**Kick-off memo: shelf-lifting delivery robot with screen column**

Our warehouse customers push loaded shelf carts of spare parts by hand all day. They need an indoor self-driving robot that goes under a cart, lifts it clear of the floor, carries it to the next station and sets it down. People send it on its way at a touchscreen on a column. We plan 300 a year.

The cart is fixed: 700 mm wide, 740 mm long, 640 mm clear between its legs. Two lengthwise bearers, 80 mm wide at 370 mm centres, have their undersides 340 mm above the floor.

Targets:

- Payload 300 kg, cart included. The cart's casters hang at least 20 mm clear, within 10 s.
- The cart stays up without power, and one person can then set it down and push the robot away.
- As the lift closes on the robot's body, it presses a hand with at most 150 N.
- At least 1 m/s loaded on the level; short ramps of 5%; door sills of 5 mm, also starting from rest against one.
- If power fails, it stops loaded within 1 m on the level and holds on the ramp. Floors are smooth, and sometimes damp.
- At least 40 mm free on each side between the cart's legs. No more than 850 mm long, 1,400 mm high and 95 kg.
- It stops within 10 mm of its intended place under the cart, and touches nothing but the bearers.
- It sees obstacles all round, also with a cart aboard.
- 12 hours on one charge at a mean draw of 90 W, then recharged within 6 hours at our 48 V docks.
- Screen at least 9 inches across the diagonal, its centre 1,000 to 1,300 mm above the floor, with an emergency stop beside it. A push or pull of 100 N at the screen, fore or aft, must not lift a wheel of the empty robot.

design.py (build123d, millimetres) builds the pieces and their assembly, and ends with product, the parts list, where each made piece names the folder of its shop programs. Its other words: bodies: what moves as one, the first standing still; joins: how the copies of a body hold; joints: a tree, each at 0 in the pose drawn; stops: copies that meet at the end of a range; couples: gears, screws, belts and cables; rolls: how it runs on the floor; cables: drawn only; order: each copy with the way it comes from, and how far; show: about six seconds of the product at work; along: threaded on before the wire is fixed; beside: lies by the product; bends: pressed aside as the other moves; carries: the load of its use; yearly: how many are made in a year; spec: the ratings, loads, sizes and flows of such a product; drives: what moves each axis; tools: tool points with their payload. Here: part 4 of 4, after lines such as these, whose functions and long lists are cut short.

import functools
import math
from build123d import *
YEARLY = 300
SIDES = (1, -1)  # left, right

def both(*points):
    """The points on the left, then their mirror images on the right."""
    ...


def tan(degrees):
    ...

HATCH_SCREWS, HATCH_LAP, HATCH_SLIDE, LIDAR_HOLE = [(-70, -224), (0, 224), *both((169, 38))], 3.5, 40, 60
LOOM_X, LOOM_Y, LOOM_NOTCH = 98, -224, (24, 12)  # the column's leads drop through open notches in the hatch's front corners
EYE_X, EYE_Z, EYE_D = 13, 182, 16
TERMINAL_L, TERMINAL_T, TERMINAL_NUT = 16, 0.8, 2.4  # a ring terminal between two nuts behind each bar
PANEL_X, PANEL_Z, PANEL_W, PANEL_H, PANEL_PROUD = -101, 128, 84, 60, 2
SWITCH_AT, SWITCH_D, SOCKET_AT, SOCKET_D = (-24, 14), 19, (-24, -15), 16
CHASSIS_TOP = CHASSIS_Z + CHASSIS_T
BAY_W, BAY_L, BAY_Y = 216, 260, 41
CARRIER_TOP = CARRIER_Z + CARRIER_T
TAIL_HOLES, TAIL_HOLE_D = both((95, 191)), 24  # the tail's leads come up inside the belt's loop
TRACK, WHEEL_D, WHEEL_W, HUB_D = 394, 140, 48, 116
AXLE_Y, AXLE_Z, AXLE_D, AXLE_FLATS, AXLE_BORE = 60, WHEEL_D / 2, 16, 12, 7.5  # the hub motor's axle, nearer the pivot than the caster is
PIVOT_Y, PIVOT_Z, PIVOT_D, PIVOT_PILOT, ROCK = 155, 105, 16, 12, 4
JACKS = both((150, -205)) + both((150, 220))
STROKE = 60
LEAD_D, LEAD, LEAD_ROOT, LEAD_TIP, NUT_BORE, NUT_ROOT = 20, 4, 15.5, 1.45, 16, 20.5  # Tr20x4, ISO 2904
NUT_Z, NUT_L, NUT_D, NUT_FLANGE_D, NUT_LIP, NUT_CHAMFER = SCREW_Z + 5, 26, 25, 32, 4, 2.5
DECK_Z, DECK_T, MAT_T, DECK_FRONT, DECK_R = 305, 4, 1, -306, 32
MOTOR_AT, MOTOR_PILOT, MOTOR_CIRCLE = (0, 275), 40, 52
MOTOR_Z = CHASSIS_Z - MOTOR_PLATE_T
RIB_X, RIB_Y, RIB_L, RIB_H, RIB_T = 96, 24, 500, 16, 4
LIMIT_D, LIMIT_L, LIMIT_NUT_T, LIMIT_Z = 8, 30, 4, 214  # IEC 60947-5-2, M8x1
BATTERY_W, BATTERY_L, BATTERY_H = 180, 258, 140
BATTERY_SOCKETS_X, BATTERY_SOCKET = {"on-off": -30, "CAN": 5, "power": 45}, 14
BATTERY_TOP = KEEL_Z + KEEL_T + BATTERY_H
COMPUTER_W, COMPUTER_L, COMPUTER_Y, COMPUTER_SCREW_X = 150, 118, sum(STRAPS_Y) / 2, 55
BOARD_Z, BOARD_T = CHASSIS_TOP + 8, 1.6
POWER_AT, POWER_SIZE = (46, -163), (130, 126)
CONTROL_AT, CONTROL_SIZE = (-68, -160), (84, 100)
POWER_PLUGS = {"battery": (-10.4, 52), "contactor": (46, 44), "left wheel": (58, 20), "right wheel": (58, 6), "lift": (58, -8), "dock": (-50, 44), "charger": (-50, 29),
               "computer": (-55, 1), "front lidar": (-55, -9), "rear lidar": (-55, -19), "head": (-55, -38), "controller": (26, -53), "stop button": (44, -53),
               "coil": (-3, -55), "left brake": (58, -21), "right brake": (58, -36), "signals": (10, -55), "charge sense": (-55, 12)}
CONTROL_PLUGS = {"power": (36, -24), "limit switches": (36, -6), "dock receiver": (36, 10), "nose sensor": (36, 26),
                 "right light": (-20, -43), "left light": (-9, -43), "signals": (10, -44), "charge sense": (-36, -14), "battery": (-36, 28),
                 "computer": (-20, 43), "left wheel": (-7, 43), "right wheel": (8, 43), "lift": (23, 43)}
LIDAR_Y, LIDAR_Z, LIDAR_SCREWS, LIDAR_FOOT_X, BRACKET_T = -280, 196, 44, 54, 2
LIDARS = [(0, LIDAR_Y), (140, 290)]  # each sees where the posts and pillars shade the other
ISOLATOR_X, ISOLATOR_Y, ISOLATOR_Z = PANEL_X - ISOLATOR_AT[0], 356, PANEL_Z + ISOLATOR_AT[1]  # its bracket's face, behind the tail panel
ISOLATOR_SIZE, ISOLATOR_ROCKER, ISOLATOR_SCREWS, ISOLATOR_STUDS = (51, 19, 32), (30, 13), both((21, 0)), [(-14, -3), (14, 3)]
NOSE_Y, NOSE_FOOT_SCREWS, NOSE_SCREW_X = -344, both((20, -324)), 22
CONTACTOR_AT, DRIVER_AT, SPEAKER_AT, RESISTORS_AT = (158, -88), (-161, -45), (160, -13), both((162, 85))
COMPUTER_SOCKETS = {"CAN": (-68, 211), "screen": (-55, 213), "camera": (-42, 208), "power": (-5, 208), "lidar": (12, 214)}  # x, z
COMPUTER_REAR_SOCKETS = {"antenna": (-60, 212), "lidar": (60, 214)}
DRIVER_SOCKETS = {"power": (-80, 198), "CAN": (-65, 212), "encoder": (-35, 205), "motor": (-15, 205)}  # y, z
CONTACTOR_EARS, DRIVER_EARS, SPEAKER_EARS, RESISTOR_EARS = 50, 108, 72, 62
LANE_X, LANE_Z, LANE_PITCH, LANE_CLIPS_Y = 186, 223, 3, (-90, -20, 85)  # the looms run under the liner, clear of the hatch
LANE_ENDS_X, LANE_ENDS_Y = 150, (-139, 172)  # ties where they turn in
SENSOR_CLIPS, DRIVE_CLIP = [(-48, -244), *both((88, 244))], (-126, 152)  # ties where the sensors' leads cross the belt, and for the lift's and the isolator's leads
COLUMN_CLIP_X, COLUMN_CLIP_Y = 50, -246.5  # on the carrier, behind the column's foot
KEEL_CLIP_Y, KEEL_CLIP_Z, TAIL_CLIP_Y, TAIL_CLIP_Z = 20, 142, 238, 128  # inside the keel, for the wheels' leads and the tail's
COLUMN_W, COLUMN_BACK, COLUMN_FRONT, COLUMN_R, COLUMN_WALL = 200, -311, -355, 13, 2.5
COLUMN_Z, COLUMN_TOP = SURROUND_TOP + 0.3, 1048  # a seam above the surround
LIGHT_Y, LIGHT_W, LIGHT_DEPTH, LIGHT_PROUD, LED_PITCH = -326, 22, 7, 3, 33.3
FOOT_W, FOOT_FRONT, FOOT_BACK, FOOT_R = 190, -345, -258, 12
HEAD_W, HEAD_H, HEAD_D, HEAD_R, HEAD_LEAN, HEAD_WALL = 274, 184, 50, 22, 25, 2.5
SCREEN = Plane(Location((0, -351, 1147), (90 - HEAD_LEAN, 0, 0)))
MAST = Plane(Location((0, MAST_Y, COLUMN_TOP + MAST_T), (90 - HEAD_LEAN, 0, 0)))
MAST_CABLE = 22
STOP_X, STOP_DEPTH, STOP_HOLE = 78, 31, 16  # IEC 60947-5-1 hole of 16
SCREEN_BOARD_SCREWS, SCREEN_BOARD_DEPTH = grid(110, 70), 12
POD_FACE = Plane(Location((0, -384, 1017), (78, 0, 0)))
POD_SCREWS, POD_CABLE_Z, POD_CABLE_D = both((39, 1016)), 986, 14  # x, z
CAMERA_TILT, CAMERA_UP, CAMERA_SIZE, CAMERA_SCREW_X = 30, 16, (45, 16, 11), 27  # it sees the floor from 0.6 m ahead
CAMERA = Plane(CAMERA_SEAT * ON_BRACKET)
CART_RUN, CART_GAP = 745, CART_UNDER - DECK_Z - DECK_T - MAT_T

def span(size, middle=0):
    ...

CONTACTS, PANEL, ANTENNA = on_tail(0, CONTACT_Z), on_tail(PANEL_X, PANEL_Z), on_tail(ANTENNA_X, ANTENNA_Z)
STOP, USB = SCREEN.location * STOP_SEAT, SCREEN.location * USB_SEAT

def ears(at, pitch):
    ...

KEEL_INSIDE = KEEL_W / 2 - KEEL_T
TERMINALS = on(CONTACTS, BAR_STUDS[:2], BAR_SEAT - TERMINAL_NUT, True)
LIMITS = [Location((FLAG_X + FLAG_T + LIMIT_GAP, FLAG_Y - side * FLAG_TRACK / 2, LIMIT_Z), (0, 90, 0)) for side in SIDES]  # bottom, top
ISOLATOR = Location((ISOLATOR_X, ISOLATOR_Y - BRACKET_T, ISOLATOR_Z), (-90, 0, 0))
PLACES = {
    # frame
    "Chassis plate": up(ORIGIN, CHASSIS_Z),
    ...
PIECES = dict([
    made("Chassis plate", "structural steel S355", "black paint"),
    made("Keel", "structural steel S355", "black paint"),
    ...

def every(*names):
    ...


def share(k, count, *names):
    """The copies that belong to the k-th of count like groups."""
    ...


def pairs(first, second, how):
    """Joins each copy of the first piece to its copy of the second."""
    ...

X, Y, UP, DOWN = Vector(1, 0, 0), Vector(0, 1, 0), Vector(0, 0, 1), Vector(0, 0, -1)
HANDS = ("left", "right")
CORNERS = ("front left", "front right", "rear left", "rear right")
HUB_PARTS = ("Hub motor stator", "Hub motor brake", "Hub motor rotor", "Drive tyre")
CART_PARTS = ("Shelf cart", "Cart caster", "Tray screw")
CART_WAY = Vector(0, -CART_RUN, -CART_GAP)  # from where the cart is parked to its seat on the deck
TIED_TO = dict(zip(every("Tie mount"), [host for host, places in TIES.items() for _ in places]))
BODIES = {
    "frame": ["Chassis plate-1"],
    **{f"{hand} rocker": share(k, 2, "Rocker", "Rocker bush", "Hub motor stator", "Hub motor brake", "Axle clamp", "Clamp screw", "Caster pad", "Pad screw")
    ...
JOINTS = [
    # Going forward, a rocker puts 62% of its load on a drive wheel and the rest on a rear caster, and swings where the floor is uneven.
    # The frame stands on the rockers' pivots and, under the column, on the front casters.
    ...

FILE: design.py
COUPLES = [
    *[{"follows": f"{corner} screw", "drive": "lift", "ratio": -360 / LEAD, "between": [f"Lead screw-{k}", f"Lift nut-{k}"]} for k, corner in enumerate(CORNERS, 1)],
    {"follows": "lift motor", "drive": "rear left screw", "between": ["Pulley-5", "Pulley-3"], "belt": "Belt-1"},
    *[{"follows": f"{hand} idler", "drive": "lift motor", "between": [f"Idler roller-{k}", "Pulley-5"], "belt": "Belt-1", "crossed": True} for k, hand in enumerate(HANDS, 1)],
]

# Screws into metal get medium thread lock; those that pass through plastic have a nylon patch instead.
JOINS = [
    # MIG fillet welds
    *[join for name in ("Keel", "Pivot lug", "Caster stool") for join in pairs(name, "Chassis plate", "weld")],
    *pairs("Bulkhead", "Keel", "weld"), *pairs("Caster stool", "Keel", "weld"),
    *pairs("Deck rib", "Deck plate", "weld"), ["Switch flag-1", "Deck rib-1", "weld"], *pairs("Head mast", "Column cap", "weld"),
    # The charging current passes no joint that is clamped over plastic.
    *[[screw, f"Charging bar-{k % 2 + 1}", "solder"] for k, screw in enumerate(every("Bar screw"))],
    # bushes and bearings, each against a shoulder
    *pairs("Rocker bush", "Rocker", "press"), *pairs("Guide bush", "Guide housing", "press"), *pairs("Jack bearing outer", "Bearing housing", "press"),
    *pairs("Skirt insert", "Skirt block", "press"), *pairs("Shell insert", "Head shell", "press"), *pairs("Bezel insert", "Head bezel", "press"),
    # clamped, snapped in or set down
    *pairs("Hub motor stator", "Axle clamp", "clamp"), *pairs("Diffuser", "Column", "snap"), *pairs("Carton", "Shelf cart", "rests"),
    *pairs("Lift post", "Lift nut", "rests"), *pairs("Bearing circlip", "Bearing housing", "snap"),
    *[[grommet, plate, "snap"] for grommet, plate in zip(every("Plate grommet"), ("Chassis plate-1", "Chassis plate-1", "Head mast-1"))],
    *pairs("Pod grommet", "Column", "snap"),
    # methacrylate adhesive
    *pairs("Skirt block", "Skirt", "glue"), *pairs("Dock receiver", "Contact block", "glue"), *pairs("USB socket", "Head shell", "glue"),
    *pairs("Deck mat", "Deck plate", "glue"), *pairs("Strap pad", "Battery strap", "glue"), *pairs("Tail panel", "Skirt", "glue"),
    *pairs("LED strip", "Column", "glue"), *pairs("Pod window", "Camera pod", "glue"), *pairs("Touch glass", "Head bezel", "glue"),
    *pairs("Wi-Fi antenna", "Head shell", "glue"), *[[mount, f"{host}-1", "glue"] for mount, host in TIED_TO.items()],
]


def put(copies, way=None, travel=40):
    """A step of assembly; a piece's name stands for all its copies."""
    copies = every(copies) if isinstance(copies, str) and copies in PLACES else [copies] if isinstance(copies, str) else copies
    return {"put": copies, "from": list(way), "travel": travel} if way else {"put": copies}


def group(name, way, travel, *steps):
    return [{"group": name, "steps": list(steps)}, put(f"@{name}", way, travel)]


def outward(place):
    return Plane(place).z_dir


def ties(host):
    return [mount for mount in TIED_TO if TIED_TO[mount] == host]


def caster_steps(k):
    return [put(share(k, 4, "Caster plate", "Caster fork", "Caster wheels"), DOWN),
            *[{"put": share(2 * k + i, 8, "Caster bolt, thread lock"), "path": [[0, 0, -11], [side * 21, 0, 0], [0, 0, -90]]} for i, side in enumerate(SIDES)]]


def rocker_steps(k):
    out, own = X * SIDES[k], functools.partial(share, k, 2)
    return [*group(f"{HANDS[k]} rocker", DOWN, 120,
                   put(own("Rocker")), put(own("Rocker bush")[0], out), put(own("Rocker bush")[1], -out),
                   put(own(*HUB_PARTS), DOWN, 110), put(own("Axle clamp"), DOWN), put(own("Clamp screw"), DOWN),
                   put(own("Caster pad"), DOWN), put(own("Pad screw"), UP), *caster_steps(k + 2)),
            put(own("Rocker shim"), DOWN), put(own("Pivot pin"), out, 80), put(own("Pivot washer"), -out, 25), put(own("Pivot nut"), -out, 25)]


def jack_steps(k):
    own = functools.partial(share, k, 4)
    return [*group(f"{CORNERS[k]} bearing", UP, 40, put(own("Bearing housing")), put(own("Jack bearing outer", "Jack bearing inner"), UP), put(own("Bearing circlip"), UP)),
            put(own("Housing screw"), UP),
            *group(f"{CORNERS[k]} screw", UP, 60, put(own("Lead screw")), put(share(k, 5, "Key"), X), put(share(k, 5, "Pulley"), DOWN, 60), put(own("Pulley spacer"), DOWN)),
            put(own("Jack washer"), DOWN, 20), put(own("Jack lock nut"), DOWN, 20),
            {**put(own("Lift nut"), UP, 96), "lead": LEAD, "at": [*JACKS[k], NUT_Z]}]


def guide_steps(k):
    own = functools.partial(share, k, 4)
    return [*group(f"{CORNERS[k]} guide", UP, 100, put(own("Guide housing")), put(own("Guide bush"), UP)), put(own("Guide screw"), DOWN)]


TOP_STEPS = [
    # On the bench the deck's posts are set into the loose guides as a gauge, and the guides' screws are drawn up from beneath.
    put("Carrier"), put(ties("Carrier"), UP), *[step for k in range(4) for step in guide_steps(k)],
    put(every("Surround standoff", "Well standoff"), UP), put("Surround", UP, 60), put("Surround screw", UP),
    # The column's leads are drawn in before its foot is screwed on. They lie in the foot's trough, and are tied to the carrier in plain view.
    *group("column", UP, 60, put("Column"), put("Column foot", DOWN), put("Column screw", DOWN, 60), put("LED strip-1", X), put("LED strip-2", -X), put("Pod grommet", -Y),
           *group("camera", -Y, 40, put("Camera bracket"), put("Depth camera", CAMERA.z_dir), put(share(0, 2, "Camera screw"), CAMERA.z_dir)),
           put(share(1, 2, "Camera screw"), -Y), put("Camera pod", -Y), put("Pod screw", -Y), put("Pod window", POD_FACE.z_dir)),
    put("Foot screw", UP),
    # head
    *group("mast", UP, 40, put("Column cap"), put("Head mast", UP), put("Plate grommet-3", MAST.z_dir)), put("Cap screw", UP),
    *group("head", SCREEN.y_dir, 150, put("Head shell"), put("Shell insert", SCREEN.z_dir), put("Wi-Fi antenna", -outward(STOP)), put("USB socket", -outward(USB), 20)),
    put("Shell screw", SCREEN.z_dir), put(every("Stop button", "Stop cap"), outward(STOP)), put("Panel nut-2", -outward(STOP)),
    *group("screen", SCREEN.z_dir, 50, put("Head bezel"), put("Bezel insert", -SCREEN.z_dir), put(every("Touch glass", "Display"), SCREEN.z_dir),
           put("Screen board", -SCREEN.z_dir), put("Screen board screw", -SCREEN.z_dir)),
    put("Bezel screw", -SCREEN.z_dir, 50),
]

# Service
#   battery off          the isolator's rocker in the tail panel, without a tool
#   fuses, boards        the deck with its posts (four collar screws, through its holes), then the hatch (four screws)
#   battery              four more screws: both straps lift out with the computer on them
#   lift motor           idlers slackened through the hatch, then four screws from below
#   belt, skirt          carrier, guides, surround, column and head lift off as one (four screws, six plugs); then the liner or the skirt (six screws each)
ORDER = [
    # the welded frame
    put("Chassis plate"), put("Keel", DOWN), put("Bulkhead-1", Y, 100), put("Bulkhead-2", -Y, 180), put("Pivot lug", DOWN), put("Caster stool", DOWN),
    put("Pillar", UP), *[{"put": [washer], "path": [[0, 0, -10], [0, -70, 0]]} for washer in share(0, 2, "Pillar washer")], put("Pillar foot screw", DOWN, 80),
    put(every("Plate grommet")[:2], UP),
    *[{"put": [mount], "path": [[-side * 40, 0, 0], [0, 0, rise]]} for mount, side, rise in zip(ties("Keel"), 2 * SIDES, (150, 150, -100, -100))],
    # lift drive
    *group("lift motor", DOWN, 90, put(every("Lift motor", "Lift motor shaft")), put("Motor plate", UP, 70), put("Motor screw", UP), put("Key-5", X), put("Pulley-5", UP),
           put("Lowering socket", UP), put("Socket set screw", -Y, 20)),
    put("Motor plate screw", DOWN),
    # The lead screws get lithium grease with MoS2, and again each year through the guides' slots.
    *[step for k in range(4) for step in jack_steps(k)],
    # The four nuts are set to one height over their pulleys before the idlers are drawn up.
    {"put": ["Belt-1"], "in_place": "wound"}, put("Idler spacer", UP, 50),
    *[put(share(k, 2, "Idler hub", "Idler roller"), UP) for k in range(2)], put("Idler bolt", UP, 70), put("Idler washer", DOWN), put("Idler nut", DOWN),
    # running gear
    put(every("Rocker buffer", "Pitch spring"), DOWN), *rocker_steps(0), *rocker_steps(1), *caster_steps(0), *caster_steps(1),
    # electrics
    put("Board standoff", UP), put(every("Contactor", "Lift driver", "Braking resistor", "Speaker", "Belt guard", "Switch bracket"), UP, 60),
    *[step for k in range(2) for step in group(f"lidar {k + 1}", UP, 60, put(share(k, 2, "Lidar bracket")), put(share(k, 2, "Lidar"), UP), put(share(k, 2, "Lidar screw"), DOWN))],
    *group("nose sensor", UP, 60, put("Nose bracket"), put("Nose sensor", -Y), put("Nose sensor screw", Y)),
    *group("isolator", Y, 60, put("Isolator bracket"), put("Battery isolator", -Y), put("Isolator screw", Y)),
    put(every("Unit screw, nylon patch")[:2], DOWN, 12), put(every("Unit screw, nylon patch")[2:], UP, 120),
    *[step for k in (1, 2) for step in group(f"limit switch {k}", X, 30, put(f"Limit switch-{k}"), put(f"Limit switch nut-{k + 2}", -X))],
    put(share(0, 2, "Limit switch nut"), -X),
    put("Liner standoff", UP), put("Tail bracket", UP, 90),
    # The skirt's leads are laid in the frame, and are joined to the tail's fittings from below.
    *group("skirt", UP, 240, put("Skirt"),
           *[step for k in range(4) for step in group(f"block {k + 1}", -X * SIDES[k // 2], 40, put(share(k, 4, "Skirt block")), put(share(k, 4, "Skirt insert"), DOWN))],
           put("Contact block", outward(CONTACTS)), put("Dock receiver", outward(CONTACTS)),
           *[step for k in range(2) for step in group(f"bar {k + 1}", outward(CONTACTS), 40,
                                                      put(share(k, 2, "Charging bar")), put(every("Bar screw")[k::2], outward(CONTACTS)))],
           *[put(name, -outward(CONTACTS)) for name in ("Terminal nut", "Ring terminal", "Bar nut")],
           *[put(name, outward(PANEL)) for name in ("Tail panel", "Main switch", "Charging socket")], put(["Switch nut-1", "Panel nut-1"], -outward(PANEL)),
           put("Antenna", outward(ANTENNA)), put("Antenna nut", -outward(ANTENNA))),
    put("Skirt screw", DOWN), put("Contact screw", outward(CONTACTS)), put("Tail bracket screw", UP),  # the bracket slides up to the skirt in its slots
    *group("liner", UP, 80, put("Slot liner"), put(ties("Slot liner"), DOWN)), put("Liner screw", UP),
    # The pillars' spigots bring the guides over the lead screws.
    *group("top", UP, 110, *TOP_STEPS), put(share(1, 2, "Pillar washer"), UP), put("Carrier screw", UP, 60), put("Diffuser-1", X, 12), put("Diffuser-2", -X, 12),
    # through the service opening
    put(every("Power board", "Controller board"), UP, 150), put("Board screw", UP), put(every("Battery", "Battery handle"), UP, 270),
    *group("computer", UP, 160, put("Computer"),
           *[step for k in (1, 2) for step in group(f"strap {k}", DOWN, 40, put(f"Battery strap-{k}"), put(f"Strap pad-{k}", DOWN))], put("Computer screw", UP)),
    put("Strap screw", UP),
    {"put": every("Service hatch"), "path": [[0, 0, 2], [0, HATCH_SLIDE - 2, 0], [0, 0, 90]]}, put("Hatch screw", UP),
    # The deck holds the stop collars captive in its posts; through its holes each is turned until it drops on its tongue.
    *group("deck", UP, 160, put("Deck plate"), put("Deck rib", DOWN), put("Switch flag", DOWN), put("Deck mat", UP),
           *[step for k in (1, 2, 3, 4) for step in group(f"post {k}", DOWN, 40, put(f"Lift post-{k}"), put(f"Stop collar-{k}", UP))], put("Deck screw", UP)),
    put("Collar screw, thread lock", UP),
    # the load
    put(every(*CART_PARTS), Y, 100), put("Carton", Y, 650),
]


def cable(d, *corners, colour="black", start="frame"):
    """A run through corners, bent at 3.5 diameters. Where it starts on a moving body, its first bend moves with that body."""
    corners = [Vector(corner) for corner in corners]
    ways = [(b - a).normalized() for a, b in zip(corners, corners[1:])]
    points = [(corners[0], ways[0])]
    for corner, before, after in zip(corners[1:], ways, ways[1:]):
        reach = 3.5 * d * tan(before.get_angle(after) / 2)
        points += [(corner - before * reach, before), (corner + after * reach, after)]
    points.append((corners[-1], ways[-1]))
    if start != "frame":
        del points[3:5]  # the second bend hangs free as the service loop
    return {"d": d, "finish": f"{colour} rubber", "through": [[start if k < 3 else "frame", list(at), list(way)] for k, (at, way) in enumerate(points)]}


def level(z, *points):
    return [(x, y, z) for x, y in points]


def drop(board_at, plugs, name, z, dx=0, dy=0):
    """From height z down into a board's plug."""
    x, y = board_at[0] + plugs[name][0] + dx, board_at[1] + plugs[name][1] + dy
    return [(x, y, z), (x, y, BOARD_Z + BOARD_T)]


to_power, to_control = functools.partial(drop, POWER_AT, POWER_PLUGS), functools.partial(drop, CONTROL_AT, CONTROL_PLUGS)
COMPUTER_FRONT, COMPUTER_BACK = span(COMPUTER_L, COMPUTER_Y)
SOCKETS_Y, SOCKETS_Z = BAY_Y - BATTERY_L / 2 + BATTERY_SOCKET, BATTERY_TOP + BATTERY_SOCKET


def from_computer(name, out=50):
    x, z = COMPUTER_SOCKETS[name]
    return level(z, (x, COMPUTER_FRONT), (x, COMPUTER_FRONT - out))


def from_driver(name, out):
    y, z = DRIVER_SOCKETS[name]
    return level(z, (DRIVER_AT[0] + 14, y), (DRIVER_AT[0] + 14 + out, y))


def behind(place, *depths):
    return [(place * Pos(0, 0, -depth)).position for depth in depths]


def in_head(*points):
    return [SCREEN.from_local_coords(point) for point in points]

def wheel_cables(hand, side):
    """Six leads lie in a ring in the hollow axle, pass the keel's window, and rise through a tie beside the battery."""
    tied, (resistor_x, resistor_y) = side * (KEEL_INSIDE - 11), RESISTORS_AT[0]

    def lead(k, d, z, *rest, colour):
        dy, dz, _ = Vector((2.6 - AXLE_BORE) / 2, 0).rotate(Axis.Z, -60 * k)
        x, y = side * (94 + 2.2 * k), KEEL_CLIP_Y + 2.4 * (k - 2.5)
        axle = level(AXLE_Z + dz, (side * (TRACK / 2 - 10), AXLE_Y + dy), (x, AXLE_Y + dy))
        return cable(d, *axle, (x, AXLE_Y - 75 + dy, 98), (tied, y, 128), (tied, y, z), *rest, colour=colour, start=f"{hand} rocker")

    def to_board(k, d, z, plug, colour):
        return lead(k, d, z, (tied, -95, z), *plug, colour=colour)

    return [to_board(0, 2.5, 201, to_power(f"{hand} wheel", 201, -2.5), "red"),
            to_board(2, 2.5, 204, to_power(f"{hand} wheel", 204, 2.5), "black"),
            to_board(3, 2, 207, to_power(f"{hand} brake", 207), "yellow"),
            to_board(4, 2.5, 210, to_control(f"{hand} wheel", 210), "grey"),
            *[lead(k, 1.8, 170, (side * 128, KEEL_CLIP_Y - dx, 170), (side * (resistor_x + dx), resistor_y - RESISTOR_EARS / 2 + 7, 170), colour="white") for k, dx in ((1, 4), (5, -4))]]


def along_lane(side, lane, start):
    """Forward under the liner from y = start, through the ties, and in through the last one. Lanes count outward from the ties' middle."""
    x, y = side * (LANE_X + LANE_PITCH * lane), LANE_ENDS_Y[0] - LANE_PITCH * lane
    return level(LANE_Z, (x, start), (x, y), (side * (LANE_ENDS_X - 20), y))


def round_hatch(side, lane):
    y = LANE_ENDS_Y[1] + LANE_PITCH * lane
    return [(side * (LANE_ENDS_X - 15), y, LANE_Z), *along_lane(side, lane, y)]


def through_tie(at, dx, z=LANE_Z):
    """Forward through a tie."""
    return level(z, (at[0] + dx, at[1] + 12), (at[0] + dx, at[1] - 12))


def up_tail(side, start, dx, dy, z=LANE_Z):
    """Up through the chassis plate, inside the belt's loop."""
    x, y = side * TAIL_HOLES[0][0] + dx, TAIL_HOLES[0][1] + dy
    return [*start, (x, y, Vector(start[-1]).Z), (x, y, z)]


def along_keel(side, start, dx, dz):
    """From a fitting in the tail, under the chassis plate, through the tie on the keel."""
    return [*start, *through_tie((side * (KEEL_INSIDE - 7.5), TAIL_CLIP_Y), dx, TAIL_CLIP_Z + dz)]


def from_motor(r, z):
    at = Vector(MOTOR_AT) + (Vector(TAIL_HOLES[1]) - Vector(MOTOR_AT)).normalized() * r
    return [(at.X, at.Y, MOTOR_Z + z)]


def from_lidar(k, dx, dy):
    """Out of a lidar's right side, and inward through the tie beside it."""
    (x, y), tie = LIDARS[k], SENSOR_CLIPS[k]
    return [*level(LANE_Z, (x - 30, y + dy), (tie[0] + dx, y + dy)), *through_tie(tie, dx)[::-SIDES[k]]]


def from_isolator(k, hole, z, end):
    """From a stud, up through the chassis plate, and forward beside the battery to y = end."""
    stud, dx = behind(ISOLATOR * Pos(*ISOLATOR_STUDS[k]), ISOLATOR_SIZE[2] + 4)[0], 2.7 * SIDES[k]
    start = [stud] if k else [stud, (ISOLATOR_X + 20, stud.Y, stud.Z)]
    return [*up_tail(-1, along_keel(-1, start, dx, -5), *hole, z), through_tie(DRIVE_CLIP, 5.5, z)[0], (DRIVE_CLIP[0] + 5.5, end, z)]


def to_computer_rear(name):
    x, z = COMPUTER_REAR_SOCKETS[name]
    return level(z, (x, COMPUTER_BACK + 40), (x, COMPUTER_BACK))


def down_column(side, lane, z):
    """Down the middle chamber, along the foot's trough, through the carrier's tie, and down the hatch's notch inside the belt's loop."""
    x, y, notch = side * (5 + 7 * lane), COLUMN_CLIP_Y + 2.5 - 5 * lane, (side * (LOOM_X - 7 + 7 * lane), LOOM_Y)
    return [*level(CARRIER_TOP + 11, (x, LIGHT_Y), (x, y), (side * (COLUMN_CLIP_X + 12 + 4 * lane), y), notch), (*notch, z)]


def from_head(side, lane, z):
    """Through the mast's grommet and the cap's notch."""
    x, spread = side * 5 * lane, side * (5 + 7 * lane)
    ahead, past = (MAST.from_local_coords((x, MAST_CABLE, out)) for out in (24, -7))
    return [ahead, past, (x, LIGHT_Y, COLUMN_TOP), (spread, LIGHT_Y, COLUMN_TOP - 25), *down_column(side, lane, z)]


def from_screen(x):
    return in_head((x, -40, -17))


def from_battery(name, z, dx=0):
    return [(BATTERY_SOCKETS_X[name] + dx, SOCKETS_Y, height) for height in (SOCKETS_Z, z)]


# Rails
#   48 V    battery, isolator of 40 A in its plus lead, 30 A fuse F1; charged from the bars or the socket through diodes and the 10 A fuse F2;
#           the main switch wakes the battery's BMS
#   drives  48 V behind the contactor, 15.5 A rated, 45 A peak; fuses F4 and F5 of 15 A for the wheels, F6 of 10 A for the lift, F7 of 2 A for the brakes
#   aux     48 V behind the 3 A fuse F3 and a cut-off that opens over 59 V
#   12 V A  converter U1, 3 A: computer 1.5 A, two lidars 0.5 A
#   12 V B  converter U2, 3 A: screen 1 A, controller and lights 0.7 A, contactor's coil 0.25 A
#   5 V     controller's U2, 0.5 A: nose sensor, dock receiver, and 3.3 V for the logic
# Hub motors: built-in drivers and encoders; power from J3 and J4 by cores of 1.5 mm2, CAN and quick stop from the controller,
#   and two cores of 0.75 mm2 each to a braking resistor.
# Brakes: J15 and J16, 0.3 A each to lift them, then pulsed to half that. They close at every halt, and whenever a supply or the controller fails.
#   The same plugs take the release levers' switches, which lie in series with the stop button: with a lever latched, nothing drives.
# Lift motor and its encoder: lift driver, with power from J5, CAN and quick stop from the controller; limit switches to the controller's J7.
# Contactor: J13. It closes only once the drives' rail is precharged through 22 ohm; a rail that doesn't fall as it opens bars a restart.
# Stop button: J12, two channels, stop category 1. One contact starts the drives' quick stop and drops the brakes through a fast clamp.
#   The other feeds relay K1, whose capacitor holds the contactor in for a second more, so that the motors brake to the end.
# Battery: its BMS tells charge, current and temperature by CAN (controller's J11); dividers sense a live dock or charger (J17), which bars driving.
# Lidars, depth camera, screen, speaker and antenna: computer. Nose sensor, dock receiver and lights: controller's J9, J8, J10 and J14.
# No two plugs with unlike pins mate: JST XA for the stop button (5 ways), brakes (4) and coil (2); PH for the limit switches (6), drives' CAN (5),
#   nose sensor (4), dock receiver (3) and charge sense (2); XH for the boards' signals (5) and supply (4), plain CAN (3) and small 12 V loads (2).
# Leads cross the belt only in the ties under the liner. Their slack for plugging lies inside the belt's loop, behind the guard.
CABLES = [
    # battery, isolator and contactor
    cable(5, *from_isolator(0, (2.5, -6.5), LANE_Z + 2.3, -55), *from_battery("power", LANE_Z + 2.3, 3.6)[::-1], colour="red"),
    cable(5, *from_isolator(1, (6.5, -1.5), LANE_Z - 3.3, -85), *to_power("battery", LANE_Z - 7, 3.6), colour="red"),
    cable(5, *from_battery("power", LANE_Z, -3.6), *to_power("battery", LANE_Z, -3.6)),
    *[cable(5, (*at, CHASSIS_TOP + 48), (*at, 226.5), *to_power("contactor", 226.5, 0, 3.6 * side), colour="red") for side, at in zip(SIDES, ears(CONTACTOR_AT, 18))],
    cable(3, *[(CONTACTOR_AT[0] - 12, CONTACTOR_AT[1] - 6, z) for z in (CHASSIS_TOP + 40, 214)], *to_power("coil", 214)),
    cable(4, *to_control("power", 195)[::-1], *to_power("controller", 195)),
    cable(4, *to_control("signals", 199)[::-1], *to_power("signals", 199), colour="grey"),
    cable(2.5, *to_control("charge sense", 191)[::-1], *to_power("charge sense", 191), colour="grey"),
    cable(2.5, *from_battery("CAN", 214), *to_control("battery", 214), colour="grey"),
    # drives
    *wheel_cables("left", 1), *wheel_cables("right", -1),
    cable(5, *from_driver("power", 29), (-118, -140, 198), *to_power("lift", 198), colour="red"),
    cable(2.5, *from_driver("CAN", 23), (-124, -92, 212), *to_control("lift", 212), colour="grey"),
    cable(6, *up_tail(-1, from_motor(45, -63), -2.5, -1), *through_tie(DRIVE_CLIP, -0.5), (-123, 20, 205), *from_driver("motor", 24)[::-1], colour="orange"),
    cable(3, *up_tail(-1, from_motor(22, -87), -5, -7), *through_tie(DRIVE_CLIP, -5.5), (-131, 0, 214), *from_driver("encoder", 16)[::-1], colour="grey"),
    *[cable(2.5, *behind(at, -LIMIT_L, -LIMIT_L - 8), *along_lane(1, lane, at.position.Y), *to_control("limit switches", LANE_Z, 0, -3 * lane - 6))
      for lane, at in zip((-2.5, -1.5), LIMITS)],
    # tail
    *[cable(3, *up_tail(1, along_keel(1, [*[(at * Pos(-out, 0, 2.2)).position for out in (TERMINAL_L, 2 * TERMINAL_L)], (75, 315, TAIL_CLIP_Z + 4 * side)], 0, 4 * side), 4 * side, 3),
            *round_hatch(1, 2 - side / 2), *to_power("dock", LANE_Z, 2.5 * side), colour=colour) for at, side, colour in zip(TERMINALS, SIDES, ("red", "black"))],
    cable(2.5, *up_tail(1, along_keel(1, [*behind(CONTACTS, 10, 25), (75, 315, TAIL_CLIP_Z)], 0, 0), 0, -5), *round_hatch(1, 0.5), *to_control("dock receiver", LANE_Z), colour="grey"),
    cable(4, *up_tail(-1, along_keel(-1, behind(PANEL * Pos(*SOCKET_AT), 20 - PANEL_PROUD, 40), 2.5, 2), 2, 6.5), *round_hatch(-1, 1), *to_power("charger", LANE_Z), colour="red"),
    cable(3, *up_tail(-1, along_keel(-1, behind(PANEL * Pos(*SWITCH_AT), 24 - PANEL_PROUD, 40), -2.5, 5), -6, 5), *round_hatch(-1, -1), *from_battery("on-off", LANE_Z)[::-1]),
    cable(2, *behind(ANTENNA, 10, 18), *through_tie(SENSOR_CLIPS[2], 0), *to_computer_rear("antenna")),
    # computer and sensors
    cable(4, *from_computer("power"), *to_power("computer", 208)),
    cable(2.5, *from_computer("CAN"), *to_control("computer", 211), colour="grey"),
    cable(2.5, *[(x, SPEAKER_AT[1] + 25, z) for x, z in ((COMPUTER_W / 2, 218), (150, 218), (150, CHASSIS_TOP + 18))]),
    cable(3, *from_lidar(0, -2, -8), *to_power("front lidar", LANE_Z - 4)),
    cable(4, *from_lidar(0, 3, 0), *from_computer("lidar")[::-1], colour="blue"),
    cable(3, *from_lidar(1, 3, 0), *round_hatch(1, -0.5), *to_power("rear lidar", LANE_Z)),
    cable(4, *from_lidar(1, -3, 8), *to_computer_rear("lidar"), colour="blue"),
    cable(3, *level(EYE_Z, (-27, NOSE_Y - 6), (-54, NOSE_Y - 6)), (-54, LIDAR_Y - 10, LANE_Z), through_tie(SENSOR_CLIPS[0], -6)[0], *to_control("nose sensor", LANE_Z - 4), colour="grey"),
    # column and head
    cable(4, *from_screen(12), *from_head(1, 0, 214), *to_power("head", 214)),
    cable(4, *behind(STOP, 32, 90), *from_head(1, 1, 214), *to_power("stop button", 190), colour="yellow"),
    cable(4, *from_screen(-12), *from_head(-1, 1, 213), *from_computer("screen")[::-1], colour="blue"),
    cable(4, CAMERA.from_local_coords((0, -CAMERA_SIZE[1] / 2, 6)), *level(POD_CABLE_Z, (0, -371), (-5, LIGHT_Y)), *down_column(-1, 0, 208), *from_computer("camera")[::-1]),
    *[cable(2.5, (side * (COLUMN_W / 2 - LIGHT_DEPTH + 2.3), LIGHT_Y, COLUMN_Z + 12), *level(282, (side * 98.5, LIGHT_Y), (side * 98.5, FOOT_BACK), notch), (*notch, 218),
            *to_control(f"{hand} light", 218)) for hand, side, notch in zip(HANDS, SIDES, both((LOOM_X + 7, LOOM_Y)))],
    cable(3, *behind(USB, 12, 40), *in_head((-80, -58, -22), (-36, -58, -17), (-36, -40, -17))),
    cable(1.2, *behind(STOP * Pos(-2 * STOP_X, 0), HEAD_WALL + 1, 20), *in_head((-40, 28, -26), (-40, 28, -SCREEN_BOARD_DEPTH - BOARD_T))),
    cable(0.5, *in_head((36, -52, -7), (36, -52, -17), (36, -40, -17)), colour="orange"),
]

product = {
    "name": "Shelf-lifting autonomous mobile delivery robot with screen column",
    "yearly": YEARLY,
    "pieces": PIECES,
    "bodies": BODIES,
    "joins": JOINS,
    "joints": JOINTS,
    "couples": COUPLES,
    "stops": [
        {"joint": "lift", "at": 0, "between": ["Lift post-1", "Guide housing-1"]},
        {"joint": "lift", "at": STROKE, "between": ["Lift post-1", "Stop collar-1"]},
        *[{"joint": f"{hand} rocker", "at": angle, "between": [f"Rocker-{k + 1}", buffer]}
          for k, hand in enumerate(HANDS) for angle, buffer in zip((-ROCK, ROCK), share(k, 2, "Rocker buffer"))],
    ],
    "bends": [list(pair) for pair in zip(every("Pitch spring"), every("Caster pad"))],
    "drives": [
        # The wheels brake electrically. Without power their spring brakes give 571 N: they stop the loaded robot from 1.2 m/s within 1 m,
        # and hold it on 4 degrees twice over. With the two levers under the skirt latched over, it can be pushed, and can't drive.
        *[{"joint": f"{hand} wheel", "by": [f"Hub motor stator-{k}", f"Hub motor rotor-{k}"], "rated": 8.5, "peak": 25.5, "speed": 982, "brake": True}
          for k, hand in enumerate(HANDS, 1)],
        # 0.64 N m x 25 x 0.85 gives 7.5 kN with greased screws (35%) and 4.7 kN with dry ones (22%). The screws lock themselves.
        # The nuts only push: the cart stands on the floor again at a gap of 31, and the deck closes on the surround by its own 110 N.
        # If something holds the deck up, the nuts run on alone, and the motor's encoder ends their descent.
        {"joint": "lift", "by": ["Lift motor-1", "Lift motor shaft-1"], "rated": 3800, "peak": 5000, "speed": 8, "brake": False},
    ],
    "tools": [{"on": "Deck plate-1", "at": [0, RIB_Y, DECK_Z + DECK_T], "payload_kg": 300}],
    "carries": [{"on": ["Deck plate-1"], "newtons": 2940}],
    "rolls": {"along": [0, -1, 0], "wheels": [*[[f"{hand} wheel", f"Drive tyre-{k}"] for k, hand in enumerate(HANDS, 1)],
                                              *[[f"{corner} caster", f"Caster wheels-{k}"] for k, corner in enumerate(CORNERS, 1)]]},
    "beside": every(*CART_PARTS),
    "cables": CABLES,
    "order": ORDER,
    "show": [
        {"light": True, "seconds": 0.4},
        {"move": {"roll": -CART_RUN, "cart": CART_WAY.length, "lift": CART_GAP}, "seconds": 2.4},
        {"move": {"lift": STROKE}, "seconds": 1.2},
        {"move": {"roll": 120 - CART_RUN, **{f"{corner} swivel": 180 for corner in CORNERS}}, "seconds": 0.8},
        {"move": {"roll": 200}, "seconds": 1.8},
    ],
    "spec": {"size": [500, 740, 1240], "grams": 85000, "volts": 48, "watts": 90, "run_hours": 12, "use": "indoor"},
}
